We build small robot arms and legged robots, and want one standard powered joint for wrists and elbows. It has to be a flat rotary actuator with its drive electronics inside.

1. Torque and speed: 6 N·m continuous at 310 rpm, and 18 N·m in short peaks.
2. Load on the output: 250 N sideways, 30 mm ahead of the link face, together with 100 N of thrust. Output bearings need a static safety of 2 or more, because robots bump into things.
3. Size: at most 90 mm across and 38 mm thick, electronics included. Mass under 450 g, since each joint carries the next.
4. Arm side: our bracket surrounds the output. It has a 43 mm centring bore and nine M3 screws on a 75 mm circle, 40 degrees apart.
5. Link side: six M4 screws and three 4 mm dowels on a 24 mm circle.
6. Supply: our 48 V DC bus, drawing no more than 328 W at the continuous rating. Power and CAN arrive on one XT30(2+2) plug; set-up is over USB-C.
7. Feel: a person must be able to push the joint back by hand. Free play at the output under 20 arcmin.
8. Surroundings: dry, indoors, up to 35 °C. Our aluminium arm leads heat away from the mounting face at 1 K/W.
9. Service: wearing parts must be replaceable without disturbing the motor winding.
10. Quantity and price: 1,000 a year, for a middle-priced robot.

The maker is a small precision engineering firm with CNC machining, an assembly room and an electronics bench. It can call on the usual subcontractors for gears, castings, forgings, mouldings, pressings, sheet metal, printed parts, heat treatment, plating and circuit boards.

## Design

## What the joint must carry

The continuous point is 6 N·m × 32.5 rad/s = 195 W. The peak of 18 N·m sizes teeth, pins and current. The side load sizes the output bearing, because it acts well ahead of the joint.

The arm's bolt circle nearly sets the diameter. At 80 mm, an M3 thread on the 75 mm circle keeps 1 mm of metal outside it. Thickness is the harder limit.

## Where the gears go

| Choice | At the brief's limits | Result |
|---|---|---|
| Direct drive | 18 N·m at about 0.06 N·m/A needs 300 A | rejected |
| Gears behind the motor | the 12.7 mm gear and carrier space adds to a 34 mm joint: about 47 mm | too thick |
| Strain-wave gear, 50:1 | motor at 15,500 rpm, hard to push back | rejected |
| One planetary stage inside the stator | 34.07 mm, or 36.77 mm with the guard | chosen |

An outer-rotor motor leaves its middle free. The stator sits on a hub of the front housing, with the gears inside that hub. A spoked disc behind the stator carries the magnet ring.

## Ratio and current

The ring is fixed, the sun drives and the planet carrier is the output. With 9, 34 and 78 teeth of module 0.5, the ratio is 1 + 78/9 = 9.67. The motor turns at 3,000 rpm and gives 18 / 9.67 = 1.86 N·m at peak. At an estimated 0.06 N·m/A after losses, that is about 31 A. A 12-tooth sun would give only 7.5:1 and need 40 A, more than the 35 A peak of the motor's plug pins.

The motor has 18 slots, 20 poles and 15 turns on each tooth. At an estimated 104 rpm/V, 3,000 rpm takes 29 V plus the winding's drop, so the 48 V bus has room.

Each planet pin carries 18 / (3 × 0.011) = 545 N at peak. Pins are held at both ends, in the output flange and in a carrier plate, so they don't stand as cantilevers. The sun's teeth are the hardest worked: about 1,800 MPa of contact pressure at peak, and 2,270 with uneven sharing against the 2,400 that their case bears, an estimate still to be tested. They need a hard case.

## One bearing against the tilting load

The load acts 35.6 mm ahead of the bearing's centre, so the moment is 250 × 0.0356 = 8.9 N·m.

| Output bearing | Load | Result |
|---|---|---|
| Two thin ball bearings, before and behind the gears, 12.7 mm apart | front one 250 × 48.3 / 12.7 = 950 N | about the whole static rating of a thin 30 mm bearing |
| One crossed-roller bearing, 30 × 41 × 5 | 250 + 2 × 8,890 / 34.7 + 0.44 × 100 = 807 N | 2,140 / 807 = 2.65, chosen |

A ring nut in the hub clamps the outer ring through the ring gear. Holding that ring on its shoulder takes 2 × 8,890 / 19.5 + 100 = about 1,010 N. The nut gives about 1,450 N at 8 N·m and a friction of 0.12, but only cold. At 80 °C the aluminium hub outgrows the steel in it by 12.6 × 0.000011 × 60 = 0.008 mm, and the nut stretches it by only about 0.002 mm, so the bond alone then holds the ring. The carrier's posts clamp the inner ring against the flange. Both rings are also bonded, since a press fit would strain thin rings in aluminium.

The rotor runs in two small ball bearings inside the output: a 623 in the flange and a 6700 in the carrier plate. A wave washer preloads them.

## Keeping the ring gear from turning

The ring takes 18 × 78/87 = 16.1 N·m. The hub wall round it is only 1 mm thick, so the ring slides in with 0.02 mm of play and doesn't press outward. Three round keys take the torque, at 16.1 / (3 × 0.0215) = 250 N each. They stop the stator from turning too.

## Pieces and how they are made

At 1,000 a year, casting dies for the housings would be hard to repay, and every seat would still need machining.

| Pieces | Material | Process and what it asks |
|---|---|---|
| Front and rear housing | 6061-T6 | turned and milled, anodised; seats on the axis |
| Driver cover | 6061-T6 | milled from plate; corner radii for the cutter |
| Output flange, carrier plate | 7075-T6 | turned and milled; pin seats reamed in one pattern |
| Bearing cap | 6061-T6 | turned; face and thread in one chucking |
| Sun, planets | 16MnCr5 | hobbed, case-hardened, ground or honed |
| Ring gear | 42CrMo4, tempered | turned and broached; no quench afterwards to move the teeth |
| Thrust plate | spring steel | laser-cut flat |
| Laminations | M270-35A | stamped; 28,000 a year carry a die |
| Rotor disc | 7075-T6 | turned, milled, spline broached |
| Rotor yoke | S355 | turned from tube, zinc plated |
| Centre disc | stainless 303 | turned |
| Plug body | PBT-GF30 V0 | moulded round its pins |
| Guard | PA6 | moulded; walls tapered to leave the tool |
| Driver board | FR4 | etched and assembled |
| Thermal pad | silicone | die-cut |

Bearings, needle cages, pins, magnets, screws, sockets and electronic components are bought.

## Getting current past a spinning rotor

The windings lie inside the rotor and the board lies behind it. Three phase leads and two thermistor leads therefore pass in front of the rotor to a moulded plug. Its stem, 0.5 mm clear of the magnet ring, takes five pins back through a channel in the housing wall into sockets on the board. The pins' uneven spacing allows one way of mating. No loose wire runs beside the rotor.

Six MOSFETs press a thermal pad against the cover. The angle sensor sits on the board, 1.1 mm from a magnet in the rotor's hub. Both external sockets face sideways, clear of the arm and link.

## Assembly from behind, and back out again

1. Keys and wound stator go onto the front housing's hub.
2. The flange with its bearings and pins enters from behind, then the thrust plate and ring gear.
3. Needle cages, planets and washers follow, then the bearing cap, carrier plate and wave washer.
4. The rotor is fed in under control, because its magnets pull hard. The centre disc and its screw hold it.
5. Rear housing, board and cover close the joint. The guard is bonded to the cover beforehand and comes off with it; the cover's screws go in through holes in the guard.

The hub's bore is the core diameter of the cap's thread, so the bearing and ring gear pass through that thread. Everything from step 2 on comes out with the stator in place.

## Check against the brief

| Need | Verdict |
|---|---|
| 6 N·m at 310 rpm | to be tested; about 45 W of loss raises the mounting face by 45 K at 1 K/W |
| 18 N·m peak | to be tested; about 31 A through 35 A pins, with the sun's teeth near their limit |
| 250 N and 100 N, static safety 2 | bearing met at 2.65 on its catalogue rating; its bonded seats to be worked out at 80 °C and tested under shock |
| 90 × 38 mm | 88 × 36.77 mm with the guard; to be checked with the brake |
| Under 450 g | 402 + 20 = about 422 g by estimate with the guard, which leaves 28 g for the brake; to be weighed with both |
| Arm and link patterns | holes met: nine M3 at 40 degrees on 75 mm, six M4 and three 4 mm on 24 mm; the boss is drawn at 43 mm like its bore, so its fit has to be set |
| 48 V, 328 W | 195 + 45 = 240 W by estimate; to be tested |
| XT30(2+2), CAN, USB-C | sockets met; the data links are to be tested |
| Pushed back by hand | to be tested |
| Free play under 20 arcmin | 0.052 / 11 = 4.7 mrad, about 16 arcmin from the teeth, and 0.01 / 11 adds about 3 arcmin from the needle bearings; planet bores at the top of G6 bring the sum to 21, a miss, so the teeth must be thinned less or the bores held closer; to be tested with real tolerances |
| Dry, indoors, up to 35 °C | dry rooms suit the unsealed housing; the heat at 35 °C is to be tested |
| Service without touching the winding | the order of assembly allows it; pulling the bonded parts is to be tested |
| 1,000 a year, middle price | processes suit the number; not costed |

The trade-offs I accept, all but the missing brake, the hot surfaces within reach and the slack clamp:

- **No brake.** A loaded joint sinks when power goes, and the arm can crush a hand. The rotor needs a brake that holds the load without power yet slips under a firm push; how it fits, with 1.2 mm of thickness left behind the guard, has to be worked out.
- **Homing.** The sensor reads the rotor, so its reading repeats every 37.2 degrees of output. The joint must be homed after power-up.
- **Heat.** Away from a heat-conducting arm, the joint holds an estimated 4 N·m. On the arm, at 35 °C, the housing reaches about 35 + 45 = 80 °C, which burns a hand that pushes the joint. A plastic guard therefore surrounds the housings and the cover, with 1.5 mm of air behind the cover and over 2 mm round the housings. By estimate two thirds of the rise still reach its surface, 35 + 30 = 65 °C, which is too hot for a long grip. Over the guard's three feet, which touch the cover without air between, it is about nine tenths, 35 + 41 = 76 °C, too hot to press a hand on. The guard therefore needs feet that conduct less and a better air gap, or the joint less loss. Its surface temperature is to be tested, and it may cost some of the 4 N·m and, on the arm, some of the 6 N·m. The arm's equally hot bracket and the housing's rim in the socket opening stay bare; guards for them have to be worked out from the shapes of the bracket and the plugs.
- **Openings.** The front window and the socket opening let dust in.
- **Shock on the clamp.** Twice the rated side load exceeds the cap's clamping force even cold, and the bond must then help. Either the bond is shown to carry the load alone when hot, or the cap needs a spring under it.

The model that follows has neither the brake nor the guards for bracket and socket opening yet. All of them, the guard's own heat and the slack clamp hold up its release, because people will work within the arm's reach.

design.py (build123d, millimetres) builds the pieces and their assembly, and ends with product, the parts list, where each made piece names the folder of its shop programs. Its other words: bodies: what moves as one, the first standing still; joins: how the copies of a body hold; joints: a tree, each at 0 in the pose drawn; flexible: thin and springy; couples: gears, screws, belts and cables; cables: drawn only; order: each copy with the way it comes from, and how far; show: about six seconds of the product at work; stands: false if it is held, hung or bolted down; mounted: what a wall, door or bench holds; planet: wheels on a carrier; part_of: the larger machine; in_place: wound, tied or threaded where it sits; carries: the load of its use; yearly: how many are made in a year; spec: the ratings, loads, sizes and flows of such a product; drives: what moves each axis; tools: tool points with their payload; tolerances: datums, sizes and fits that matter, by piece. Part 1 of 2:

FILE: design.py
"""Flat robot joint actuator: outer-rotor motor, planetary stage of 9.67 and servo driver in one housing."""

import functools
import math

from build123d import *


# Pieces on the axis share one datum: z = 0 is the mounting face and +z points to the output.
# Angles run anticlockwise as seen from the output. Names that end in _D are diameters.

EDGE = 0.3  # broken edges and lead-ins
FINE_EDGE, TINY_EDGE = 0.2, 0.1
GLUE = 0.04  # play on the diameter of a bonded seat
SLIP = 0.03  # play on the diameter of a pin
CLEAR = 0.1  # play on the diameter of a pin in a hole that isn't reamed
BEARING_FIT = 0.01  # of a ball bearing's ring: tight where it is pressed, loose where it slides
BOND = 0.02  # play of a seat that centres, filled with a retaining compound that lets go under a puller
PITCH = {2: 0.4, 2.5: 0.45, 3: 0.5, 4: 0.7}  # ISO metric coarse
DRILL_POINT = 140
REAM_STOCK = 0.2
REAM_SHORT = 0.5

# Outside
BODY_D = 80
THICKNESS = 36.77
Z_BOSS, Z_SEAM, Z_SPIGOT, Z_REAR, Z_COVER = 1.6, -6, -7, -23.5, -31.5
Z_GUARD = -34.2
Z_FLANGE = Z_GUARD + THICKNESS
SEAM_GAP = 0.1
SPIGOT_D, SPIGOT_PLAY = 78, 0.05
BOSS_D, BOSS_FILLET = 43, 0.4
NOTCH_ANGLES = (30, 75, 105, 195, 225, 270, 315, 345)
NOTCH_SPAN, NOTCH_FLOOR_D, NOTCH_R, LOBE_R = 19, 71.5, 3, 0.8
MOUNT_CIRCLE_D, MOUNT_COUNT, MOUNT_START, MOUNT_M, MOUNT_DEPTH = 75, 9, 90, 3, 4.5
TIE_CIRCLE_D, TIE_COUNT, TIE_M, TIE_HOLE_D, TIE_LENGTH, TIE_DEPTH = 74, 6, 3, 3.2, 20, 4.5
KNURLS, KNURL_DEPTH, KNURL_WIDTH, KNURL_LENGTH = 24, 0.1, 0.5, 2  # on the housing screws' heads
PORT_ANGLE = 330
LEAD_ANGLE = PORT_ANGLE - 180
WINDOW_AT, WINDOW_SIZE, WINDOW_R = 34.4, (5.5, 6), 2

# Inside of the housings
BORE_D = 69
Z_PLATE, Z_FLOOR = -2.2, -20.6
CHANNEL_AT, CHANNEL_WIDTH = 35.9, 4.4  # the motor plug's way past the rotor
DOWEL_D, DOWEL_LENGTH, DOWEL_AT, DOWEL_ANGLE, DOWEL_DEPTH, DOWEL_PRESS = 2.5, 6, 36.7, 16, 3.2, 0.02
HUB_D, HUB_SHOULDER_D, HUB_BORE_D, Z_HUB = 45, 47.5, 43, -16.6
HUB_TURNED_D = HUB_D - GLUE
RECESS_D, Z_RECESS, RECESS_R, FLOOR_BORE_D = 62.4, -21.9, 2, 44

# Bearings: bore, inner land, outer land, outside, width
OUTPUT_BEARING = (30, 32.5, 37, 41, 5)  # RAU3005; its crossed rollers alone take the output's radial load, thrust and tilting moment
FRONT_BEARING = (3, 5.2, 8.4, 10, 4)  # 623
REAR_BEARING = (10, 11.3, 13.7, 15, 4)  # 6700; clearance C4, as its thin inner ring is pressed on an aluminium hub that runs warm
OUTPUT_JOURNAL_D, OUTPUT_SEAT_D = OUTPUT_BEARING[0] - BOND, OUTPUT_BEARING[3] + BOND  # thin rings in aluminium are bonded, not pressed
SUN_NOSE_D, FRONT_SEAT_D = FRONT_BEARING[0] - BEARING_FIT, FRONT_BEARING[3] - BEARING_FIT
REAR_JOURNAL_D, REAR_SEAT_D = REAR_BEARING[0] + BEARING_FIT, REAR_BEARING[3] + BEARING_FIT  # the outer ring slides under the wave washer
Z_FRONT_BEARING, Z_REAR_BEARING = -1.5, -14.3  # their front faces
Z_GEARS = Z_FRONT_BEARING - FRONT_BEARING[4]
Z_OUTPUT_BEARING = Z_GEARS + OUTPUT_BEARING[4]
Z_OUTPUT_SEAT = Z_GEARS + FINE_EDGE  # the seat's mouth; the outer ring stands out of it, to meet the ring gear
Z_ROTOR_SHOULDER = Z_REAR_BEARING - REAR_BEARING[4]
Z_SPRING_SEAT, REAR_LIP_D = -13.8, 12.4
WAVE_D, WAVE_BORE_D, WAVE_STRIP, WAVE_HEIGHT, WAVES = 14.8, 12.6, 0.2, 0.8, 3  # 8 N as fitted

# Output flange
FLANGE_D, FLANGE_GAP = 37, 0.3
FLANGE_RECESS_D = FLANGE_D + 2 * FLANGE_GAP
Z_FLANGE_HEAD = Z_OUTPUT_BEARING + FLANGE_GAP
FLANGE_CIRCLE_D, FLANGE_M, FLANGE_COUNT, FLANGE_DEPTH = 24, 4, 6, 5.5
LOCATOR_D, LOCATOR_DEPTH = 4, 4
CENTRE_D, CENTRE_EDGE, Z_CENTRE = 12, 0.5, -0.6
POCKET_INNER_D, POCKET_OUTER_D, POCKET_SPAN, POCKET_R, POCKET_DEPTH = 15, 29, 31, 1.5, 1.2
DISC_D, Z_DISC, Z_DISC_BACK, DISC_HUB_D = 11.6, 1.3, -0.3, 5
DISH_D, DISH_DEPTH, DISC_SINK_D, Z_DISC_SCREW = 6.4, 0.3, 4.3, 0.4

# Planetary stage
# The sun's flanks carry 1040 MPa at 6 N m and 1800 MPa at 18 N m; with uneven sharing 1300 and 2270, against the 1500 and 2400 that its case bears.
MODULE, PRESSURE_ANGLE = 0.5, 20  # a stock hob
SUN_TEETH, PLANET_TEETH, RING_TEETH, PLANETS = 9, 34, 78, 3
SUN_SHIFT, SUN_TIP_D = 0.54, 5.85
THINNING = 0.026
RATIO = 1 + RING_TEETH / SUN_TEETH
ORBIT_D = MODULE * (RING_TEETH - PLANET_TEETH)
PLANET_START = 30
POST_START = PLANET_START + 180 / PLANETS
SUN_TURN = PLANET_START - 180 / SUN_TEETH
PIN_D, PIN_LENGTH, PIN_DEPTH, PIN_PRESS = 4, 15.8, 4.3, 0.01  # a bearing roller, ground to 0.002 under size
NEEDLE_D, NEEDLE_PLAY = 1.5, 0.01  # K4x7x7 runs on an h5 pin in a G6 bore
PLANET_TIP_D, PLANET_BORE_D, PLANET_WIDTH = MODULE * (PLANET_TEETH + 2), PIN_D + 2 * NEEDLE_D + NEEDLE_PLAY, 7
SHIM_D, SHIM_THICKNESS, END_PLAY = 8, 0.3, 0.1
Z_POSTS = Z_GEARS - SHIM_THICKNESS
Z_PLANET = Z_POSTS - END_PLAY / 2
Z_PIN_END = Z_GEARS + PIN_DEPTH - PIN_LENGTH
Z_CARRIER = Z_GEARS - PLANET_WIDTH - 2 * SHIM_THICKNESS - END_PLAY
Z_CARRIER_BACK, Z_CARRIER_SCREW, Z_PIN_STOP = -18.2, -15.6, Z_PIN_END - END_PLAY
PLANET_ROOM_D, POST_INNER_D, POST_OUTER_D = PLANET_TIP_D + 0.6, 18, OUTPUT_BEARING[1]
CARRIER_M, CARRIER_HOLE_D, CARRIER_SINK_D, CARRIER_SCREW_LENGTH = 2.5, 2.7, 4.7, 14
THRUST_PIN_HOLE_D, THRUST_SCREW_HOLE_D = 4.3, 2.9  # laser-cut, with room for their scatter
PIN_POSITION = 0.012  # diameter of the zone for the axis of each pin seat, in flange and carrier plate alike
RING_D, RING_TIP_D, Z_RING, Z_CAP = HUB_BORE_D - BOND, MODULE * (RING_TEETH - 2), Z_GEARS, -13.1
KEY_D, KEY_LENGTH, KEY_COUNT, KEY_CIRCLE_D, KEY_START = 2.5, 5, 3, 44.3, 50  # round keys in the hub's wall, for ring gear and stator
KEY_SETBACK = 0.4  # the keys end short of the ring gear, so the bearing cap never lands on them
Z_KEY_SLOT = Z_CAP + KEY_SETBACK + KEY_LENGTH
SPLINE_D, SPLINE_TIP_D, SPLINE_BORE_D, Z_SPLINE, Z_SUN_END = 5.4, 5.38, 4.3, Z_REAR_BEARING, -20.6
Z_SUN_NOSE, SUN_THREAD_DEPTH = Z_FRONT_BEARING - 0.1, 3.7

# Bearing cap
CAP_M, CAP_PITCH, CAP_EDGE = 43.5, 0.5, 0.4  # the hub's bore is the core of this thread, so bearing and ring gear pass it
Z_CAP_THREAD = Z_CAP + EDGE  # where the full thread ends in the hub
CAP_BORE_D = POST_OUTER_D + 2 * FLANGE_GAP
SPANNER_CIRCLE_D, SPANNER_COUNT, SPANNER_D, SPANNER_DEPTH = 38, 4, 2.5, 2  # holes for a pin spanner

# Motor of 18 slots and 20 poles
SLOTS, POLES = 18, 20
STATOR_D, SHEET, SHEETS, Z_STACK = 60, 0.35, 28, -6
STACK = SHEET * SHEETS
TOOTH_WIDTH, TOOTH_ROOT, TOOTH_SHOE, SLOT_MOUTH, SLOT_R = 3.6, 24.3, 29, 2, 0.2
COIL_BUILD, COIL_PLAY = 2.15, 0.05  # layers of six, five and four turns on their liner
COIL_INNER, COIL_OUTER = TOOTH_ROOT + 2 * COIL_PLAY, TOOTH_SHOE - 2 * COIL_PLAY
Z_COIL_END = Z_STACK + COIL_PLAY + COIL_BUILD
AIR_GAP, MAGNET_THICKNESS, MAGNET_LENGTH, MAGNET_SPAN = 0.4, 1.6, 10, 14.5
MAGNET_INNER_D = STATOR_D + 2 * AIR_GAP
MAGNET_OUTER_D = MAGNET_INNER_D + 2 * MAGNET_THICKNESS
Z_MAGNET = Z_STACK + (MAGNET_LENGTH - STACK) / 2
YOKE_D, YOKE_SEAT_D, YOKE_PRESS, Z_YOKE_SEAT, Z_YOKE_END = 68, 64.9, 0.06, -17.4, -19.8  # half a pole's flux makes 1.8 T in its 2 mm wall at most
YOKE_RIB_D, Z_YOKE_RIB = 63.4, Z_MAGNET - MAGNET_LENGTH  # magnets and disc stop on it
ROTOR_RIM_D, ROTOR_HUB_D, Z_WEB, Z_WEB_BACK, Z_ROTOR_END = 62, 10, -18.6, -20.1, -23.3
SPOKES, SPOKE_WIDTH, VENT_INNER_D, VENT_OUTER_D, VENT_R = 6, 5, 22, 58, 3
TARGET_D, TARGET_HEIGHT = 6, 2.5  # encoder magnet

# Driver cover; it and the board have +x toward the sockets
COVER_D, COVER_FLAT, COVER_BLEND_R = 65, 29.3, 3
EAR_CIRCLE_D, EAR_COUNT, EAR_START, EAR_D, EAR_SINK_D, EAR_SINK_DEPTH = 64, 4, 45, 6.6, 4.2, 4.8
TAB_D, TAB_WIDTH, TAB_R, TAB_WALL = 79, 18.6, 2, 1.1
PORT_WIDTH, PORT_ROOF = 30, 1
SMALL_M, SMALL_HOLE_D, SMALL_LENGTH, CENTRE_SCREW_LENGTH = 2, 2.2, 6, 5
ROOM_D, ROOM_R = 60.8, 2.2
LIP_HEIGHT, LIP_SPAN, LIP_ANGLES = 0.8, 60, (90, 270)
COVER_ROOF, PORT_START = 1.6, 21.3  # the roof is thinned over the sockets from there on
Z_ROOF = Z_COVER + COVER_ROOF

# Guard: a plastic cup round housings and cover, bonded to the cover by its feet
GUARD_D, GUARD_WALL, GUARD_TAPER, GUARD_EDGE, Z_GUARD_MOUTH = 88, 1.2, 1, 1, -0.5
GUARD_FEET, GUARD_FOOT_D, GUARD_FOOT_AT = 3, 12, 22
GUARD_HOLE_D = 5  # lets the cover screws and their driver through

# Driver board: places are (toward the sockets, anticlockwise of them)
Z_BOARD, BOARD_THICKNESS = -25.3, 1.6
BOARD_D, BOARD_EDGE, BOARD_R, BOARD_EAR_D = 59.8, 28.6, 0.8, 7.6
BOARD_TONGUE = (1.1, 13.9)
BOARD_SLOT = (17.8, -14.1)
BOARD_TAB_D, BOARD_TAB_WIDTH, BOARD_TAB_R = 76.2, 14.8, 2
STANDOFF_CIRCLE_D, STANDOFF_ANGLES, STANDOFF_D = 51, (60, 120, 240, 300), 4.6
POWER_AT, POWER_BODY, POWER_LIFT = (29.8, -6.5), (11.8, 14, 5.4), 1.2  # XT30(2+2), sunk into the board
POWER_PINS, POWER_PIN_D, POWER_TAIL, POWER_HOLE_D = (-2.9, -7.9), 2, 15.2, 2.1
SIGNAL_PIN, SIGNAL_PITCH, SIGNAL_PIN_D, SIGNAL_TAIL, SIGNAL_HOLE_D = -11.8, 2, 0.6, 16.2, 0.8
USB_AT, USB_BODY, USB_WALL = (25.75, 7.6), (7.3, 8.94, 3.26), 0.3  # USB Type-C receptacle
FET_ROW, FET_PITCH, FET_COUNT, FET_BODY = -18, 6, 6, (6, 5, 1)
FET_PLACES = [(FET_ROW, (k - (FET_COUNT - 1) / 2) * FET_PITCH) for k in range(FET_COUNT)]
ENCODER_BODY = (3, 3, 0.9)
PAD_SIZE, PAD_THICKNESS, PAD_R = (6.4, 36), 2.5, 1  # squeezed by a fifth between MOSFETs and roof

# Motor plug: five pins on an arc, unevenly spaced so that it mates one way only; angles count from the channel's middle
PLUG_AT, PLUG_ROOT, PLUG_TIP, PLUG_SLOT = 36.25, 3.5, 3.2, 3.4  # radius, the stem's widths, and its slot in the rear housing's floor
PLUG_SPAN, COLLAR_SPAN, FOOT_D, SHELF_WIDTH = 17.4, 26, 3, 14
Z_SHELF, Z_SHELF_BACK, Z_COLLAR, Z_PLUG_END = -3.9, -5.1, Z_SPIGOT + END_PLAY, -24.5
PHASE_ANGLES, SENSE_ANGLES = (PLUG_SPAN / 2, -3.5, -PLUG_SPAN / 2), (4.3, 0.85)
PHASE_PIN_D, SENSE_PIN_D, Z_PLUG_PIN, PLUG_PIN_LENGTH = 1.5, 0.8, -2.9, 25.4
PHASE_HOLE_D, SENSE_HOLE_D = 2.4, 1.5  # in the board, for the pins' sockets
SOCKET_LENGTH, SOCKET_RIM, SOCKET_PLAY = 4, 0.4, 0.05

# Motor leads
WIRE_D, LEAD_D, SENSE_D = 0.7, 1.2, 0.6  # a phase lead is the winding's wire in a glass sleeve
PHASE_ENDS = ((28.2, 36), (27, -24), (28.4, -36))  # radius and angle at which each lead leaves its coil
Z_LEAD, LEAD_BEND_R = Z_COIL_END + LEAD_D / 2, 3.7
LINK_START = 6.5  # degrees from a coil's middle to where its wire leaves for the next
BEAD_SIZE, BEAD_AT = (2.4, 2, 1), 27


def polar(radius, angle):
    return radius * math.cos(math.radians(angle)), radius * math.sin(math.radians(angle))


def turned(point, angle):
    c, s = polar(1, angle)
    return point[0] * c - point[1] * s, point[0] * s + point[1] * c


def circle_of(diameter, count, start=0):
    return [polar(diameter / 2, start + k * 360 / count) for k in range(count)]


def chamfered(corners):
    """(radius, z) points of a turned outline from its (diameter, z) or (diameter, z, chamfer) corners."""
    points, out = [(c[0] / 2, c[1]) for c in corners], []
    for k, (corner, here) in enumerate(zip(corners, points)):
        if len(corner) == 2:
            out.append(here)
            continue
        for other in (points[k - 1], points[(k + 1) % len(points)]):
            share = corner[2] / math.dist(here, other)
            out.append((here[0] + (other[0] - here[0]) * share, here[1] + (other[1] - here[1]) * share))
    return out


def half_section(*corners):
    with BuildSketch(Plane.XZ) as section:
        with BuildLine():
            Polyline(*chamfered(corners), close=True)
        make_face()
    return section.sketch


def turned_edge(tip_d, z, toward):
    """The section that is turned off the tips of teeth or lobes which end at z and run that way from there."""
    return half_section((tip_d - 2 * FINE_EDGE, z), (tip_d + 2 * FINE_EDGE, z), (tip_d + 2 * FINE_EDGE, z + toward * 2 * FINE_EDGE))


def at_height(sketch, z):
    return sketch.moved(Location((0, 0, z)))


def corners_at(sketch, diameter):
    return [v for v in sketch.vertices() if abs(math.hypot(v.X, v.Y) - diameter / 2) < 1e-3]


def sharp_corners(sketch):
    """The corners of a sketch where two edges meet at an angle."""
    found = []
    for vertex in sketch.vertices():
        ways = [e.tangent_at(t) for e in sketch.edges() for t in (0, 1) if (e.position_at(t) - Vector(vertex)).length < 1e-5]
        if abs(ways[0].dot(ways[1])) < 0.9999:
            found.append(vertex)
    return found


def outline_at(part, z):
    """The outer edges of the largest flat face at that height."""
    return part.faces().filter_by(Plane.XY).filter_by(lambda f: abs(f.center().Z - z) < 1e-4).sort_by(SortBy.AREA)[-1].outer_wire().edges()


def wedge(radius, span):
    """Corners of a wedge about +x."""
    return (0, 0), polar(radius, -span / 2), (1.5 * radius, 0), polar(radius, span / 2)


def point_length(diameter):
    return diameter / 2 / math.tan(math.radians(DRILL_POINT / 2))


def drilled_depth(size, depth):
    return depth + 1.6 * PITCH[size]


def blind_hole(diameter, depth, core, core_depth, mouth):
    """A finished hole below z = 0, with its lead-in and the drilled core under it."""
    with BuildPart() as hole:
        revolve(half_section((0, 0), (diameter + 2 * mouth, 0), (diameter, -mouth), (diameter, -depth), (core, -depth),
                             (core, -core_depth), (0, -core_depth - point_length(core))), Axis.Z)
    return hole.part


def tapped_hole(size, depth, mouth=FINE_EDGE):
    return blind_hole(size, depth, size - PITCH[size], drilled_depth(size, depth), mouth)


def reamed_hole(diameter, depth):
    return blind_hole(diameter, depth, round(diameter - REAM_STOCK, 1), depth + REAM_SHORT, FINE_EDGE)


def from_behind(z):
    """Places a hole on a face that looks rearward."""
    return Location((0, 0, z), (180, 0, 0))


def flank(teeth, shift, thinning, root_d, tip_d, count=5):
    """(radius, half angle of the tooth) along an involute flank, from root to tip."""
    alpha = math.radians(PRESSURE_ANGLE)
    base = MODULE * teeth / 2 * math.cos(alpha)
    half = (math.pi / 2 + 2 * shift * math.tan(alpha) - thinning / MODULE) / teeth + math.tan(alpha) - alpha
    first, last = (math.sqrt(max((d / 2 / base) ** 2 - 1, 0)) for d in (root_d, tip_d))
    rolls = [first + (last - first) * k / (count - 1) for k in range(count)]
    return [(base * math.hypot(1, t), math.degrees(half - t + math.atan(t))) for t in rolls]


def root_diameter(teeth, shift=0):
    return MODULE * (teeth - 2.5 + 2 * shift)


def gear_sketch(teeth, shift, thinning, root_d, tip_d, arcs=1):
    """An involute outline with a tooth on +x; for inner teeth it is the hole."""
    side = flank(teeth, shift, thinning, root_d, tip_d, 2 * arcs + 1)
    foot, step = side[0][1], 360 / teeth
    with BuildSketch() as gear:
        with BuildLine():
            for middle in (k * step for k in range(teeth)):
                for way in (-1, 1):
                    points = [polar(r, middle + way * a) for r, a in side]
                    for k in range(arcs):
                        ThreePointArc(*points[2 * k:2 * k + 3])
                    if side[0][0] > root_d / 2 + 1e-3:
                        Line(polar(root_d / 2, middle + way * foot), points[0])
                ThreePointArc(*(polar(tip_d / 2, middle + way * side[-1][1]) for way in (-1, 0, 1)))
                ThreePointArc(*(polar(root_d / 2, middle + a) for a in (foot, step / 2, step - foot)))
        make_face()
    return gear.sketch


SUN_FORM = (SUN_TEETH, SUN_SHIFT, THINNING, root_diameter(SUN_TEETH, SUN_SHIFT), SUN_TIP_D)
PLANET_FORM = (PLANET_TEETH, 0, THINNING, root_diameter(PLANET_TEETH), PLANET_TIP_D)
RING_FORM = (RING_TEETH, 0, -THINNING, RING_TIP_D, MODULE * (RING_TEETH + 2.5))
SPLINE_FORM = (SUN_TEETH, SUN_SHIFT, 0, SPLINE_BORE_D, SPLINE_D)

PLANET_ANGLES = [PLANET_START + k * 360 / PLANETS for k in range(PLANETS)]
KEY_ANGLES = [KEY_START + k * 360 / KEY_COUNT for k in range(KEY_COUNT)]
KEYWAY_PLACES = circle_of(KEY_CIRCLE_D, KEY_COUNT, KEY_START - PLANET_START)  # in ring gear and laminations
DOWEL_PLACE = polar(DOWEL_AT, DOWEL_ANGLE)
EAR_PLACES = circle_of(EAR_CIRCLE_D, EAR_COUNT, EAR_START)
STANDOFF_PLACES = [polar(STANDOFF_CIRCLE_D / 2, a) for a in STANDOFF_ANGLES]
PHASE_PLACES, SENSE_PLACES = ([polar(-PLUG_AT, a) for a in angles] for angles in (PHASE_ANGLES, SENSE_ANGLES))


@functools.cache
def rim_sketch():
    with BuildSketch() as rim:
        Circle(BODY_D / 2)
        for angle in NOTCH_ANGLES:
            Polygon(*wedge(BODY_D, NOTCH_SPAN), align=None, rotation=angle, mode=Mode.SUBTRACT)
        Circle(NOTCH_FLOOR_D / 2)
        fillet(corners_at(rim, NOTCH_FLOOR_D), NOTCH_R)
        fillet(sharp_corners(rim), LOBE_R)
    return rim.sketch


def window_sketch():
    with BuildSketch() as window:
        with PolarLocations(WINDOW_AT, 1, LEAD_ANGLE):
            RectangleRounded(*WINDOW_SIZE, WINDOW_R)
    return window.sketch


def arc_slot(radius, width, span, middle=LEAD_ANGLE):
    """A slot about the axis, whose ends' centres lie span degrees apart."""
    inner, outer = radius - width / 2, radius + width / 2
    with BuildSketch() as slot:
        with BuildLine():
            for side in (inner, outer):
                ThreePointArc(*(polar(side, middle + way * span / 2) for way in (-1, 0, 1)))
            for way in (-1, 1):
                ThreePointArc(*(turned(p, middle + way * span / 2) for p in ((inner, 0), (radius, way * width / 2), (outer, 0))))
        make_face()
    return slot.sketch


def make_front_housing():
    with BuildPart() as housing:
        extrude(rim_sketch(), Z_SPIGOT)
        chamfer(outline_at(housing, 0), EDGE)
        chamfer(outline_at(housing, Z_SPIGOT), FINE_EDGE)
        # The seam's bevel and the centring spigot
        spigot_d = SPIGOT_D - SPIGOT_PLAY
        revolve(half_section((BODY_D + 2 * FINE_EDGE, Z_SEAM + 2 * FINE_EDGE), (BODY_D - 2 * FINE_EDGE, Z_SEAM), (spigot_d, Z_SEAM), (spigot_d, Z_SPIGOT + EDGE),
                             (spigot_d - 2 * EDGE, Z_SPIGOT), (BODY_D + 2 * FINE_EDGE, Z_SPIGOT)), Axis.Z, mode=Mode.SUBTRACT)
        # Room for the end windings, and the pocket for the motor plug's collar
        revolve(half_section((0, Z_PLATE), (BORE_D, Z_PLATE), (BORE_D, Z_SPIGOT), (0, Z_SPIGOT)), Axis.Z, mode=Mode.SUBTRACT)
        extrude(at_height(arc_slot(CHANNEL_AT, CHANNEL_WIDTH, COLLAR_SPAN), Z_PLATE), Z_SPIGOT, mode=Mode.SUBTRACT)
        # Pilot boss and stator hub
        revolve(half_section((0, Z_BOSS), (BOSS_D, Z_BOSS, EDGE), (BOSS_D, Z_PLATE), (HUB_SHOULDER_D, Z_PLATE), (HUB_SHOULDER_D, Z_STACK),
                             (HUB_TURNED_D, Z_STACK), (HUB_TURNED_D, Z_HUB, EDGE), (0, Z_HUB)), Axis.Z)
        fillet(housing.edges().filter_by(GeomType.CIRCLE).filter_by(lambda e: abs(e.radius - BOSS_D / 2) + abs(e.arc_center.Z) < 1e-4), BOSS_FILLET)
        # Flange recess; behind it the bearing's shoulder and seat, the ring gear's bore and the bearing cap's thread
        recess_d, seat_d = FLANGE_RECESS_D, OUTPUT_SEAT_D
        revolve(half_section((0, Z_BOSS), (recess_d + 2 * FINE_EDGE, Z_BOSS), (recess_d, Z_BOSS - FINE_EDGE), (recess_d, Z_OUTPUT_BEARING),
                             (seat_d, Z_OUTPUT_BEARING), (seat_d, Z_OUTPUT_SEAT, EDGE), (HUB_BORE_D, Z_OUTPUT_SEAT), (HUB_BORE_D, Z_CAP_THREAD),
                             (CAP_M, Z_CAP_THREAD), (CAP_M, Z_HUB + TINY_EDGE), (CAP_M + 2 * TINY_EDGE, Z_HUB), (0, Z_HUB)), Axis.Z, mode=Mode.SUBTRACT)
        extrude(window_sketch(), Z_PLATE, mode=Mode.SUBTRACT)
        # Mounting face: nine M3 on a 75 mm circle
        with PolarLocations(MOUNT_CIRCLE_D / 2, MOUNT_COUNT, MOUNT_START):
            add(tapped_hole(MOUNT_M, MOUNT_DEPTH), mode=Mode.SUBTRACT)
        # Housing screws, dowel and the slots for the keys
        with PolarLocations(TIE_CIRCLE_D / 2, TIE_COUNT), Locations(from_behind(Z_SPIGOT)):
            add(tapped_hole(TIE_M, TIE_DEPTH, TINY_EDGE), mode=Mode.SUBTRACT)
        with Locations(DOWEL_PLACE), Locations(from_behind(Z_SPIGOT)):
            add(reamed_hole(DOWEL_D - DOWEL_PRESS, DOWEL_DEPTH), mode=Mode.SUBTRACT)
        with BuildSketch(Plane.XY.offset(Z_KEY_SLOT)):
            with PolarLocations(KEY_CIRCLE_D / 2, KEY_COUNT, KEY_START):
                Rectangle(2 * KEY_D, KEY_D + SLIP)
        extrude(amount=Z_HUB - Z_KEY_SLOT, mode=Mode.SUBTRACT)
    return housing.part


@functools.cache
def recess_sketch():
    """The recess under the board, which keeps clear of the cover screws; +x toward the sockets."""
    with BuildSketch() as recess:
        Circle(RECESS_D / 2)
        with Locations(EAR_PLACES):
            Circle(EAR_D / 2, mode=Mode.SUBTRACT)
        fillet(sharp_corners(recess), RECESS_R)
    return recess.sketch


def make_rear_housing():
    z_lip, to_ports = Z_SEAM - SEAM_GAP, Rotation(0, 0, PORT_ANGLE)
    with BuildPart() as housing:
        extrude(at_height(rim_sketch(), z_lip), Z_REAR - z_lip)
        chamfer(outline_at(housing, Z_REAR), EDGE)
        extrude(at_height(recess_sketch(), Z_RECESS).moved(to_ports), Z_REAR - Z_RECESS, mode=Mode.SUBTRACT)
        chamfer(housing.faces().sort_by(Axis.Z)[0].inner_wires()[0].edges(), FINE_EDGE)
        revolve(turned_edge(BODY_D, z_lip, -1), Axis.Z, mode=Mode.SUBTRACT)  # the seam's bevel
        # The board's stand-offs
        with BuildSketch(Plane.XY.offset(Z_RECESS)):
            with Locations(to_ports), Locations(STANDOFF_PLACES):
                Circle(STANDOFF_D / 2)
        extrude(amount=Z_BOARD - Z_RECESS)
        # Spigot seat, rotor room, and the motor plug's channel and slot
        revolve(half_section((0, z_lip), (SPIGOT_D + 2 * FINE_EDGE, z_lip), (SPIGOT_D, z_lip - FINE_EDGE), (SPIGOT_D, Z_SPIGOT), (BORE_D, Z_SPIGOT, FINE_EDGE),
                             (BORE_D, Z_FLOOR), (FLOOR_BORE_D, Z_FLOOR), (FLOOR_BORE_D, Z_BOARD), (0, Z_BOARD)), Axis.Z, mode=Mode.SUBTRACT)
        extrude(arc_slot(CHANNEL_AT, CHANNEL_WIDTH, PLUG_SPAN), Z_FLOOR, mode=Mode.SUBTRACT)
        extrude(arc_slot(PLUG_AT, PLUG_SLOT, PLUG_SPAN), Z_REAR, mode=Mode.SUBTRACT)
        with PolarLocations(TIE_CIRCLE_D / 2, TIE_COUNT):
            Hole(TIE_HOLE_D / 2)
        with Locations(DOWEL_PLACE), Locations((0, 0, Z_SPIGOT)):
            add(reamed_hole(DOWEL_D + SLIP, DOWEL_DEPTH), mode=Mode.SUBTRACT)
        with Locations(to_ports), Locations(EAR_PLACES + STANDOFF_PLACES), Locations(from_behind(Z_FLOOR)):
            Cylinder(SMALL_M / 2, Z_FLOOR - Z_BOARD, align=(Align.CENTER, Align.CENTER, Align.MIN), mode=Mode.SUBTRACT)
    return housing.part


@functools.cache
def cover_sketch():
    with BuildSketch() as cover:
        Circle(COVER_D / 2)
        with Locations(EAR_PLACES):
            Circle(EAR_D / 2)
        with Locations((-TAB_D / 2, 0)):
            Rectangle(TAB_D / 2, TAB_WIDTH)
        Circle(TAB_D / 2, mode=Mode.INTERSECT)
        fillet(corners_at(cover, TAB_D), TAB_R)
        fillet(sharp_corners(cover), COVER_BLEND_R)
        with Locations((COVER_FLAT, 0)):
            Rectangle(COVER_D, PORT_WIDTH, align=(Align.MIN, Align.CENTER), mode=Mode.SUBTRACT)
    return cover.sketch


@functools.cache
def room_sketch():
    """The cover's hollow, running out through the socket opening."""
    with BuildSketch() as room:
        Circle(ROOM_D / 2)
        with Locations(EAR_PLACES):
            Circle(EAR_D / 2, mode=Mode.SUBTRACT)
        with Locations((-TAB_D / 2, 0)):
            Rectangle(TAB_D / 2, TAB_WIDTH - 2 * TAB_WALL)
        Circle(TAB_D / 2 - TAB_WALL, mode=Mode.INTERSECT)
        Rectangle(TAB_D / 2, PORT_WIDTH, align=(Align.MIN, Align.CENTER))
        fillet(sharp_corners(room), ROOM_R)
    return room.sketch


@functools.cache
def port_sketch():
    with BuildSketch() as port:
        with Locations((PORT_START, 0)):
            RectangleRounded(TAB_D / 2 - PORT_START, PORT_WIDTH, ROOM_R, align=(Align.MIN, Align.CENTER))
    return port.sketch


@functools.cache
def lip_sketch():
    with BuildSketch() as lips:
        for angle in LIP_ANGLES:
            Polygon(*wedge(COVER_D, LIP_SPAN), align=None, rotation=angle)
        Circle(RECESS_D / 2 - GLUE, mode=Mode.INTERSECT)
        Circle(ROOM_D / 2, mode=Mode.SUBTRACT)
    return lips.sketch


def make_driver_cover():
    with BuildPart() as cover:
        extrude(at_height(cover_sketch(), Z_REAR), Z_COVER - Z_REAR)
        chamfer(outline_at(cover, Z_COVER), FINE_EDGE)
        extrude(at_height(room_sketch(), Z_REAR), Z_ROOF - Z_REAR, mode=Mode.SUBTRACT)
        extrude(at_height(port_sketch(), Z_ROOF), Z_COVER + PORT_ROOF - Z_ROOF, mode=Mode.SUBTRACT)
        # Two lips centre it in the housing's recess
        extrude(at_height(lip_sketch(), Z_REAR), LIP_HEIGHT, dir=(0, 0, 1))
        with Locations(EAR_PLACES), Locations(from_behind(Z_COVER)):
            CounterBoreHole(SMALL_HOLE_D / 2, EAR_SINK_D / 2, EAR_SINK_DEPTH)
    return cover.part


def make_guard():
    """It keeps hands off the hot housings, and comes off with the driver cover."""
    z_inside, back_d = Z_GUARD + GUARD_WALL, GUARD_D - GUARD_TAPER
    with BuildPart() as guard:
        revolve(half_section((0, Z_GUARD), (back_d, Z_GUARD, GUARD_EDGE), (GUARD_D, Z_GUARD_MOUTH), (GUARD_D - 2 * GUARD_WALL, Z_GUARD_MOUTH),
                             (back_d - 2 * GUARD_WALL, z_inside), (0, z_inside)), Axis.Z)
        # Feet keep an air gap behind the cover
        with BuildSketch(Plane.XY.offset(z_inside)):
            with PolarLocations(GUARD_FOOT_AT, GUARD_FEET):
                Circle(GUARD_FOOT_D / 2)
        extrude(amount=Z_COVER - z_inside)
        # Opening for the plugs, free to the rear so that they can be gripped
        with BuildSketch(Plane.XY.offset(Z_REAR)):
            with Locations((COVER_FLAT, 0)):
                RectangleRounded(BODY_D, PORT_WIDTH, ROOM_R, align=(Align.MIN, Align.CENTER))
        extrude(amount=Z_GUARD - Z_REAR, mode=Mode.SUBTRACT)
        with Locations(EAR_PLACES):
            Hole(GUARD_HOLE_D / 2)
    return guard.part


@functools.cache
def pocket_sketch():
    with BuildSketch() as pocket:
        Polygon(*wedge(FLANGE_D, POCKET_SPAN), align=None)
        Circle(POCKET_OUTER_D / 2, mode=Mode.INTERSECT)
        Circle(POCKET_INNER_D / 2, mode=Mode.SUBTRACT)
        fillet(sharp_corners(pocket), POCKET_R)
    return pocket.sketch


def make_output_flange():
    journal_d, shoulder_d = OUTPUT_JOURNAL_D, OUTPUT_BEARING[1]
    lip_d, seat_d = FRONT_BEARING[2], FRONT_SEAT_D
    with BuildPart() as flange:
        revolve(half_section((CENTRE_D, Z_FLANGE, CENTRE_EDGE), (FLANGE_D, Z_FLANGE, EDGE), (FLANGE_D, Z_FLANGE_HEAD), (shoulder_d, Z_FLANGE_HEAD),
                             (shoulder_d, Z_OUTPUT_BEARING), (journal_d, Z_OUTPUT_BEARING), (journal_d, Z_GEARS, EDGE), (seat_d, Z_GEARS, EDGE),
                             (seat_d, Z_FRONT_BEARING), (lip_d, Z_FRONT_BEARING), (lip_d, Z_CENTRE), (CENTRE_D, Z_CENTRE)), Axis.Z)
        for angle in PLANET_ANGLES:
            extrude(at_height(pocket_sketch(), Z_FLANGE).rotate(Axis.Z, angle), POCKET_DEPTH, dir=(0, 0, -1), mode=Mode.SUBTRACT)
        pockets = [w for w in flange.faces().sort_by(Axis.Z)[-1].inner_wires() if len(w.edges()) > 1]
        chamfer([e for w in pockets for e in w.edges()], FINE_EDGE)
        # Link face: six M4 and three 4 H7 dowel holes on a 24 mm circle
        with PolarLocations(FLANGE_CIRCLE_D / 2, FLANGE_COUNT), Locations((0, 0, Z_FLANGE)):
            add(tapped_hole(FLANGE_M, FLANGE_DEPTH, EDGE), mode=Mode.SUBTRACT)
        with PolarLocations(FLANGE_CIRCLE_D / 2, PLANETS, POST_START), Locations((0, 0, Z_FLANGE)):
            add(reamed_hole(LOCATOR_D, LOCATOR_DEPTH), mode=Mode.SUBTRACT)
            Hole(CARRIER_M / 2)  # thread for the carrier plate
        # Seats of the planet pins
        with PolarLocations(ORBIT_D / 2, PLANETS, PLANET_START), Locations(from_behind(Z_GEARS)):
            add(reamed_hole(PIN_D - PIN_PRESS, PIN_DEPTH), mode=Mode.SUBTRACT)
    return flange.part


@functools.cache
def post_sketch():
    """The carrier's three posts, between the planets."""
    with BuildSketch() as posts:
        Circle(POST_OUTER_D / 2)
        Circle(POST_INNER_D / 2, mode=Mode.SUBTRACT)
        with PolarLocations(ORBIT_D / 2, PLANETS, PLANET_START):
            Circle(PLANET_ROOM_D / 2, mode=Mode.SUBTRACT)
    return posts.sketch


def make_carrier_plate():
    """It holds the planet pins' far ends and carries the rotor's rear bearing; its posts clamp the output bearing's inner ring."""
    with BuildPart() as carrier:
        revolve(half_section((REAR_LIP_D, Z_CARRIER), (POST_OUTER_D, Z_CARRIER), (POST_OUTER_D, Z_CARRIER_BACK, FINE_EDGE),
                             (REAR_SEAT_D, Z_CARRIER_BACK, EDGE), (REAR_SEAT_D, Z_SPRING_SEAT), (REAR_LIP_D, Z_SPRING_SEAT)), Axis.Z)
        extrude(at_height(post_sketch(), Z_CARRIER), Z_POSTS - Z_CARRIER, dir=(0, 0, 1))
        # Each pin's seat ends in a step that stops it
        with PolarLocations(ORBIT_D / 2, PLANETS, PLANET_START), Locations((0, 0, Z_CARRIER)):
            add(reamed_hole(PIN_D - PIN_PRESS, Z_CARRIER - Z_PIN_STOP), mode=Mode.SUBTRACT)
            Hole((PIN_D - REAM_STOCK) / 2)
        with PolarLocations(FLANGE_CIRCLE_D / 2, PLANETS, POST_START), Locations(from_behind(Z_CARRIER_BACK)):
            CounterBoreHole(CARRIER_HOLE_D / 2, CARRIER_SINK_D / 2, Z_CARRIER_SCREW - Z_CARRIER_BACK)
    return carrier.part


def make_bearing_cap():
    """A ring nut in the hub: it clamps the ring gear and the output bearing's outer ring, shuts in the keys and closes the gear room round the carrier."""
    with BuildPart() as cap:
        revolve(half_section((CAP_BORE_D, Z_CAP), (CAP_M, Z_CAP, CAP_EDGE), (CAP_M, Z_HUB, CAP_EDGE), (CAP_BORE_D, Z_HUB, EDGE)), Axis.Z)
        with PolarLocations(SPANNER_CIRCLE_D / 2, SPANNER_COUNT), Locations(from_behind(Z_HUB)):
            Hole(SPANNER_D / 2, SPANNER_DEPTH)
    return cap.part


# (place, diameter) of the thrust plate's holes
THRUST_HOLES = [((0, 0), FRONT_BEARING[2]), *((p, THRUST_PIN_HOLE_D) for p in circle_of(ORBIT_D, PLANETS, PLANET_START)),
                *((p, THRUST_SCREW_HOLE_D) for p in circle_of(FLANGE_CIRCLE_D, PLANETS, POST_START))]


def make_thrust_plate():
    """The planets run on it, and it shuts in the front rotor bearing and the output bearing's inner ring."""
    with BuildPart() as plate:
        with BuildSketch():
            Circle(OUTPUT_BEARING[1] / 2)
            for centre, diameter in THRUST_HOLES:
                with Locations(centre):
                    Circle(diameter / 2, mode=Mode.SUBTRACT)
        extrude(amount=SHIM_THICKNESS)
    return plate.part


def make_sun_gear():
    # Each flank is hobbed 0.003 thinner toward the motor, to even out the wind-up; the teeth are drawn straight
    with BuildPart() as sun:
        extrude(at_height(gear_sketch(*SUN_FORM, arcs=2), Z_GEARS), Z_GEARS - Z_SUN_END, dir=(0, 0, -1))
        revolve(turned_edge(SUN_TIP_D, Z_GEARS, -1), Axis.Z, mode=Mode.SUBTRACT)
        # The teeth run on, topped, as the spline in the rotor disc
        revolve(half_section((SUN_TIP_D + 1, Z_SPLINE), (SPLINE_TIP_D, Z_SPLINE), (SPLINE_TIP_D, Z_SUN_END + EDGE),
                             (SPLINE_TIP_D - 2 * EDGE, Z_SUN_END), (SUN_TIP_D + 1, Z_SUN_END)), Axis.Z, mode=Mode.SUBTRACT)
        revolve(half_section((0, Z_SUN_NOSE), (SUN_NOSE_D, Z_SUN_NOSE, FINE_EDGE), (SUN_NOSE_D, Z_GEARS), (0, Z_GEARS)), Axis.Z)
        with Locations((0, 0, Z_SUN_NOSE)):
            Hole(SMALL_M / 2, SUN_THREAD_DEPTH)
            Hole((SMALL_M - PITCH[SMALL_M]) / 2, drilled_depth(SMALL_M, SUN_THREAD_DEPTH))
    return sun.part


def make_planet_gear():
    with BuildPart() as planet:
        extrude(gear_sketch(*PLANET_FORM), PLANET_WIDTH, dir=(0, 0, -1))
        for z, toward in ((0, -1), (-PLANET_WIDTH, 1)):
            revolve(turned_edge(PLANET_TIP_D, z, toward), Axis.Z, mode=Mode.SUBTRACT)
        Hole(PLANET_BORE_D / 2)
        chamfer(planet.edges().filter_by(GeomType.CIRCLE).filter_by(lambda e: abs(e.length - math.pi * PLANET_BORE_D) < 1e-3), FINE_EDGE)
    return planet.part


def make_ring_gear():
    with BuildPart() as ring:
        revolve(half_section((RING_TIP_D - 1, Z_RING), (RING_D, Z_RING, EDGE), (RING_D, Z_CAP, FINE_EDGE), (RING_TIP_D - 1, Z_CAP)), Axis.Z)
        extrude(at_height(gear_sketch(*RING_FORM), Z_RING), Z_RING - Z_CAP, dir=(0, 0, -1), mode=Mode.SUBTRACT)
        with Locations(KEYWAY_PLACES):
            Hole((KEY_D + SLIP) / 2)
    return ring.part


def slot_corners():
    """(x, y, corner radius) of the winding slot on +x, open to the outside."""
    half = 180 / SLOTS
    c, s = polar(1, half)
    side = [(*turned(p, -half), SLOT_R) for p in ((TOOTH_ROOT, TOOTH_WIDTH / 2), (TOOTH_SHOE, TOOTH_WIDTH / 2),
                                                  (TOOTH_SHOE, (TOOTH_SHOE * s - SLOT_MOUTH / 2) / c))]
    side.append((STATOR_D / 2 + 0.5, -SLOT_MOUTH / 2, SLOT_R))
    return [(TOOTH_ROOT / c, 0, SLOT_R), *side, *((x, -y, r) for x, y, r in side[::-1])]


def make_lamination():
    """The strip comes coated with bonding varnish, which insulates the sheets and bakes them into a stack."""
    with BuildSketch() as slot:
        Polygon(*(c[:2] for c in slot_corners()), align=None)
        fillet(slot.vertices(), SLOT_R)
    with BuildPart() as lamination:
        with BuildSketch():
            Circle(STATOR_D / 2)
            Circle(HUB_D / 2, mode=Mode.SUBTRACT)
            with PolarLocations(0, SLOTS, 180 / SLOTS):
                add(slot.sketch, mode=Mode.SUBTRACT)
            with Locations(KEYWAY_PLACES):
                Circle((KEY_D + CLEAR) / 2, mode=Mode.SUBTRACT)
        extrude(amount=SHEET)
    return lamination.part


def make_coil():
    inner = (TOOTH_WIDTH + 2 * COIL_PLAY, STACK + 2 * COIL_PLAY)
    with BuildPart() as coil:
        with BuildSketch(Plane.YZ.offset(COIL_INNER)):
            RectangleRounded(inner[0] + 2 * COIL_BUILD, inner[1] + 2 * COIL_BUILD, COIL_BUILD)
            Rectangle(*inner, mode=Mode.SUBTRACT)
        extrude(amount=COIL_OUTER - COIL_INNER)
    return coil.part


def make_rotor_magnet():
    with BuildPart() as magnet:
        revolve(half_section((MAGNET_INNER_D, 0), (MAGNET_OUTER_D, 0), (MAGNET_OUTER_D, -MAGNET_LENGTH), (MAGNET_INNER_D, -MAGNET_LENGTH)),
                Axis.Z, MAGNET_SPAN)
    return magnet.part


def make_rotor_yoke():
    bore_d = MAGNET_OUTER_D + GLUE
    with BuildPart() as yoke:
        revolve(half_section((bore_d, Z_MAGNET, TINY_EDGE), (YOKE_D, Z_MAGNET, EDGE), (YOKE_D, Z_YOKE_END, FINE_EDGE), (YOKE_SEAT_D, Z_YOKE_END, EDGE),
                             (YOKE_SEAT_D, Z_YOKE_SEAT), (YOKE_RIB_D, Z_YOKE_SEAT), (YOKE_RIB_D, Z_YOKE_RIB), (bore_d, Z_YOKE_RIB)), Axis.Z)
    return yoke.part


@functools.cache
def vent_sketch():
    """One opening between the rotor's spokes, about +x."""
    with BuildSketch() as vent:
        with Locations((SPOKE_WIDTH / 2 / polar(1, 180 / SPOKES)[1], 0)):
            Polygon(*wedge(VENT_OUTER_D, 360 / SPOKES), align=None)
        Circle(VENT_OUTER_D / 2, mode=Mode.INTERSECT)
        Circle(VENT_INNER_D / 2, mode=Mode.SUBTRACT)
        fillet(sharp_corners(vent), VENT_R)
    return vent.sketch


def make_rotor_disc():
    journal_d, shoulder_d = REAR_JOURNAL_D, REAR_BEARING[1]
    rim_d, pocket_d, z_pocket = YOKE_SEAT_D + YOKE_PRESS, TARGET_D + GLUE, Z_ROTOR_END + TARGET_HEIGHT
    with BuildPart() as disc:
        revolve(half_section((0, Z_SPLINE), (journal_d, Z_SPLINE, EDGE), (journal_d, Z_ROTOR_SHOULDER), (shoulder_d, Z_ROTOR_SHOULDER), (shoulder_d, Z_WEB),
                             (ROTOR_RIM_D, Z_WEB), (ROTOR_RIM_D, Z_YOKE_SEAT), (rim_d, Z_YOKE_SEAT, FINE_EDGE), (rim_d, Z_WEB_BACK, EDGE),
                             (ROTOR_HUB_D, Z_WEB_BACK), (ROTOR_HUB_D, Z_ROTOR_END, EDGE), (pocket_d, Z_ROTOR_END, FINE_EDGE), (pocket_d, z_pocket),
                             (0, z_pocket)), Axis.Z)
        extrude(gear_sketch(*SPLINE_FORM, arcs=2), -Z_ROTOR_END, dir=(0, 0, -1), mode=Mode.SUBTRACT)
        for k in range(SPOKES):
            extrude(vent_sketch().rotate(Axis.Z, k * 360 / SPOKES), -Z_ROTOR_END, dir=(0, 0, -1), mode=Mode.SUBTRACT)
    return disc.part


def make_centre_disc():
    with BuildPart() as disc:
        revolve(half_section((DISH_D, Z_DISC), (DISC_D, Z_DISC, EDGE), (DISC_D, Z_DISC_BACK), (DISC_HUB_D, Z_DISC_BACK), (DISC_HUB_D, Z_FRONT_BEARING),
                             (SMALL_HOLE_D, Z_FRONT_BEARING), (SMALL_HOLE_D, Z_DISC_SCREW), (DISC_SINK_D, Z_DISC_SCREW), (DISC_SINK_D, Z_DISC - DISH_DEPTH),
                             (DISH_D - 2 * DISH_DEPTH, Z_DISC - DISH_DEPTH)), Axis.Z)
    return disc.part


SIGNAL_PLACES = [(SIGNAL_TAIL, SIGNAL_PIN + way * SIGNAL_PITCH / 2) for way in (-1, 1)]
POWER_PLACES = [(POWER_TAIL, v) for v in POWER_PINS]


@functools.cache
def board_sketch():
    """The board's outline as seen from the output."""
    with BuildSketch() as board:
        Circle(BOARD_D / 2)
        with Locations(EAR_PLACES):
            Circle(BOARD_EAR_D / 2, mode=Mode.SUBTRACT)
        Rectangle(BODY_D, BOARD_TAB_WIDTH)
        Circle(BOARD_TAB_D / 2, mode=Mode.INTERSECT)
        fillet(corners_at(board, BOARD_TAB_D), BOARD_TAB_R)
        Rectangle(BOARD_D, BOARD_TONGUE[1], align=Align.MIN)
        with Locations((BOARD_EDGE, 0)):
            Rectangle(BOARD_D, BOARD_D, align=(Align.MIN, Align.CENTER), mode=Mode.SUBTRACT)
        with Locations(BOARD_SLOT):
            Rectangle(BOARD_D, BOARD_TONGUE[0] - BOARD_SLOT[1], align=Align.MIN, mode=Mode.SUBTRACT)
        fillet(sharp_corners(board), BOARD_R)
    return board.sketch


def face_up(places):
    """Board places in the board's own axes, whose +z looks rearward."""
    return [(x, -y) for x, y in places]


def make_driver_board():
    with BuildPart() as board:
        extrude(board_sketch().rotate(Axis.X, 180), BOARD_THICKNESS, dir=(0, 0, 1))
        for places, diameter in ((STANDOFF_PLACES, SMALL_HOLE_D), (POWER_PLACES, POWER_HOLE_D), (SIGNAL_PLACES, SIGNAL_HOLE_D),
                                 (PHASE_PLACES, PHASE_HOLE_D), (SENSE_PLACES, SENSE_HOLE_D)):
            with Locations(face_up(places)):
                Hole(diameter / 2)
    return board.part


def make_thermal_pad():
    with BuildPart() as pad:
        with BuildSketch():
            RectangleRounded(*PAD_SIZE, PAD_R)
        extrude(amount=PAD_THICKNESS)
    return pad.part


# (place, diameter) of the motor plug's pins about its middle, with +x outward
PLUG_PINS = [((-x - PLUG_AT, -y), d) for places, d in ((PHASE_PLACES, PHASE_PIN_D), (SENSE_PLACES, SENSE_PIN_D)) for x, y in places]


def plug_section(width, span, z):
    return arc_slot(PLUG_AT, width, span, 0).moved(Location((-PLUG_AT, 0, z)))

def make_plug_body(pins=PLUG_PINS):
    """The motor plug, moulded round its pins. Its shelf carries the leads over the rotor's edge, and its stem takes the pins past the rotor to the board."""
    with BuildPart() as body:
        loft([plug_section(PLUG_ROOT, PLUG_SPAN, Z_COLLAR), plug_section(PLUG_TIP, PLUG_SPAN, Z_PLUG_END + EDGE),
              plug_section(PLUG_TIP - 2 * EDGE, PLUG_SPAN, Z_PLUG_END)], ruled=True)
        # The collar lies between the housings, on two feet that keep the solder joints off the front plate
        extrude(plug_section(PLUG_ROOT, COLLAR_SPAN, Z_COLLAR), Z_SHELF - Z_COLLAR, dir=(0, 0, 1))
        with BuildSketch(Plane.XY.offset(Z_SHELF)):
            with Locations((-PLUG_AT, 0)), Locations([polar(PLUG_AT, way * COLLAR_SPAN / 2) for way in (-1, 1)]):
                Circle(FOOT_D / 2)
        extrude(amount=Z_PLATE - Z_SHELF)
        with BuildSketch(Plane.XY.offset(Z_SHELF)):
            RectangleRounded(PLUG_AT - COIL_OUTER, SHELF_WIDTH, 1, align=(Align.MAX, Align.CENTER))
        extrude(amount=Z_SHELF_BACK - Z_SHELF)
        for centre, diameter in pins:
            with Locations(centre):
                Hole(diameter / 2, -Z_COVER)
    return body.part


def make_pin_socket(pin_d, hole_d):
    """Its rim lies on the board's inner face at z = 0; the spring fingers inside are left undrawn."""
    shell_d, rim_d = hole_d - SOCKET_PLAY, hole_d + SOCKET_RIM
    with BuildPart() as socket:
        revolve(half_section((pin_d, -SOCKET_RIM, EDGE), (rim_d, -SOCKET_RIM), (rim_d, 0), (shell_d, 0), (shell_d, SOCKET_LENGTH - SOCKET_RIM, TINY_EDGE),
                             (pin_d, SOCKET_LENGTH - SOCKET_RIM)), Axis.Z)
    return socket.part


def make_chip(body):
    with BuildPart() as chip:
        Box(*body, align=(Align.CENTER, Align.CENTER, Align.MIN))
    return chip.part


def make_contact(diameter, setback, level, tail, offset=0):
    """A contact of the power socket, whose mouth is at x = 0; z = 0 is the board's inner face, and the tail stands in the board."""
    back, foot, thick = -POWER_BODY[0], tail - POWER_AT[0], 0.6 * diameter
    low, high = min(level, BOARD_THICKNESS) - diameter / 2, max(level + diameter / 2, BOARD_THICKNESS + thick)
    with BuildPart() as contact:
        with BuildSketch(Plane.YZ.shift_origin((0, 0, level)).offset(-setback)):
            Circle(diameter / 2)
        extrude(amount=back + setback + 1)
        fillet(contact.edges().sort_by(Axis.X)[-1], diameter / 3)
        if diameter == POWER_PIN_D:  # split to spring in the plug
            with Locations((0, 0, level)):
                for angle in (45, 135):
                    Box(13, 0.25, diameter + 1, rotation=(angle, 0, 0), mode=Mode.SUBTRACT)
        with Locations((back + 1, offset / 2, level)):
            Box(1, abs(offset) + diameter + 0.2, diameter + 0.2)
        with Locations((back + 1, offset, low)):
            Box(1, diameter + 0.2, high - low, align=(Align.CENTER, Align.CENTER, Align.MIN))
        with Locations((foot - diameter / 2 - 0.1, offset, BOARD_THICKNESS)):
            Box(back + 1 - foot + diameter / 2, diameter + 0.2, thick, align=(Align.MIN, Align.CENTER, Align.MIN))
        with Locations((foot, offset, BOARD_THICKNESS)):
            Cylinder(diameter / 2, BOARD_THICKNESS + 0.5, align=(Align.CENTER, Align.CENTER, Align.MAX))
    return contact.part


def make_power_contact():
    return make_contact(POWER_PIN_D, 1.5, POWER_LIFT, POWER_TAIL)


def make_can_contact(side):
    return make_contact(SIGNAL_PIN_D, 2.5, POWER_LIFT + side * SIGNAL_PITCH / 2, SIGNAL_TAIL, side * SIGNAL_PITCH / 2)


def make_power_socket():
    """XT30(2+2) body, moulded round its contacts."""
    length, width, height = POWER_BODY
    wall, depth, key, rib, divide = 0.5, 8.5, 1.3, 0.5, 3.9
    low, high, side = wall - height / 2, height / 2 - wall, wall - width / 2
    mouth = Plane.YZ.shift_origin((0, 0, POWER_LIFT))
    with BuildPart() as socket:
        with BuildSketch(mouth):
            RectangleRounded(width, height, FINE_EDGE)
        extrude(amount=-length)
        with Locations((0, 0, POWER_LIFT)):
            Box(length - 2, width + 2 * rib, rib, align=(Align.MAX, Align.CENTER, Align.CENTER))
        with BuildSketch(mouth):
            Polygon((side, low), (divide - wall - key, low), (divide - wall, low + key), (divide - wall, high - key), (divide - wall - key, high),
                    (side, high), align=None)
            with Locations((divide, 0)):
                Rectangle(-side - divide, high - low, align=(Align.MIN, Align.CENTER))
        extrude(amount=-depth, mode=Mode.SUBTRACT)
        with Locations([(0, POWER_AT[1] - v) for v in POWER_PINS]):
            add(make_power_contact(), mode=Mode.SUBTRACT)
        with Locations((0, POWER_AT[1] - SIGNAL_PIN)):
            add([make_can_contact(-1), make_can_contact(1)], mode=Mode.SUBTRACT)
    return socket.part


def make_usb_shell():
    length, width, height = USB_BODY
    with BuildPart() as shell:
        with BuildSketch(Plane.YZ.shift_origin((0, 0, height / 2))):
            RectangleRounded(width, height, 1.4)
            RectangleRounded(width - 2 * USB_WALL, height - 2 * USB_WALL, 1.4 - USB_WALL, mode=Mode.SUBTRACT)
        extrude(amount=length / 2, both=True)
    return shell.part


def make_usb_tongue():
    length, width, height = USB_BODY
    with BuildPart() as tongue:
        with BuildSketch(Plane.YZ.shift_origin((0, 0, height / 2)).offset(-length / 2)):
            RectangleRounded(width - 2 * USB_WALL, height - 2 * USB_WALL, 1.4 - USB_WALL)
        extrude(amount=1.1)
        with Locations((-length / 2, 0, height / 2)):
            Box(length - 1, 6.7, 0.7, align=(Align.MIN, Align.CENTER, Align.CENTER))
        with Locations((-length / 2, 0, 0)):  # solder tails
            Box(0.8, 7, 0.8, align=(Align.MAX, Align.CENTER, Align.MIN))
    return tongue.part


def make_inner_ring(bearing):
    bore, land, _, _, width = bearing
    with BuildPart() as ring:
        revolve(half_section((bore, 0, FINE_EDGE), (land, 0), (land, width), (bore, width, FINE_EDGE)), Axis.Z)
    return ring.part


def make_outer_ring(bearing):
    """The outer ring with its balls and shields, or with its rollers."""
    _, inner, land, outside, width = bearing
    with BuildPart() as ring:
        revolve(half_section((land, 0), (outside, 0, FINE_EDGE), (outside, width, FINE_EDGE), (land, width), (land, width - EDGE),
                             (inner + GLUE, width - EDGE), (inner + GLUE, EDGE), (land, EDGE)), Axis.Z)
    return ring.part


def make_sleeve(bore, outside, length):
    with BuildPart() as sleeve:
        revolve(half_section((bore, 0), (outside, 0), (outside, -length), (bore, -length)), Axis.Z)
    return sleeve.part


def make_wave_washer():
    rise = (WAVE_HEIGHT - WAVE_STRIP) / 2
    rims = [Edge.make_spline([Vector(*polar(d / 2, a), rise * polar(1, WAVES * a)[0] - WAVE_STRIP / 2) for a in range(0, 360, 15)], periodic=True,
                             parameters=list(range(25))) for d in (WAVE_BORE_D, WAVE_D)]
    with BuildPart() as washer:
        add(Solid.extrude(Face.make_surface_from_curves(*rims), (0, 0, WAVE_STRIP)))
    return washer.part


def make_pin(diameter, length, edge=None):
    edge = edge or diameter / 10
    with BuildPart() as pin:
        revolve(half_section((0, 0), (diameter, 0, edge), (diameter, length, edge), (0, length)), Axis.Z)
    return pin.part


def make_cap_screw(size, length, knurls=0):
    """ISO 4762; the head may have a straight knurl under its rounded rim."""
    head_d, key = {2.5: (4.5, 2), 3: (5.5, 2.5)}[size]
    with BuildPart() as screw:
        revolve(half_section((0, size), (head_d, size), (head_d, 0), (size, 0), (size, -length, 0.12 * size), (0, -length)), Axis.Z)
        fillet(screw.edges().sort_by(Axis.Z)[-1], size / 6)
        with BuildSketch(Plane.XY.offset(size)):
            RegularPolygon(key / 2, 6, major_radius=False)
        extrude(amount=-0.55 * size, mode=Mode.SUBTRACT)
        if knurls:
            with BuildSketch():
                with PolarLocations(head_d / 2, knurls):
                    Polygon((-KNURL_DEPTH, 0), (KNURL_DEPTH, -KNURL_WIDTH), (KNURL_DEPTH, KNURL_WIDTH), align=None)
            extrude(amount=KNURL_LENGTH, mode=Mode.SUBTRACT)
    return screw.part


def make_pan_screw(length):
    """ISO 7045 M2, with its cross recess."""
    head_d, head = 4, 1.6
    with BuildPart() as screw:
        revolve(half_section((0, head), (head_d, head), (head_d, 0), (SMALL_M, 0), (SMALL_M, -length, 0.24), (0, -length)), Axis.Z)
        fillet(screw.edges().sort_by(Axis.Z)[-1], 0.9)
        for plane in (Plane.XZ, Plane.YZ):
            with BuildSketch(plane):
                Polygon((-1.05, head), (-0.3, 0.6), (0.3, 0.6), (1.05, head), align=None)
            extrude(amount=0.25, both=True, mode=Mode.SUBTRACT)
    return screw.part


AXIS_HEIGHT = GUARD_D / 2
AXIS = Location((0, 0, AXIS_HEIGHT), (90, 0, 0))
TOOTH_ANGLES = [(PLANET_START + k * 360 / SLOTS) % 360 for k in range(SLOTS)]


def place(z=0, angle=0, radius=0, rearward=False):
    return AXIS * Rot(0, 0, angle) * Pos(radius, 0, z) * Rot(180 * rearward, 0, 0)


def on_board(at=(0, 0), lift=0):
    return place(Z_BOARD, PORT_ANGLE, rearward=True) * Pos(at[0], -at[1], lift)
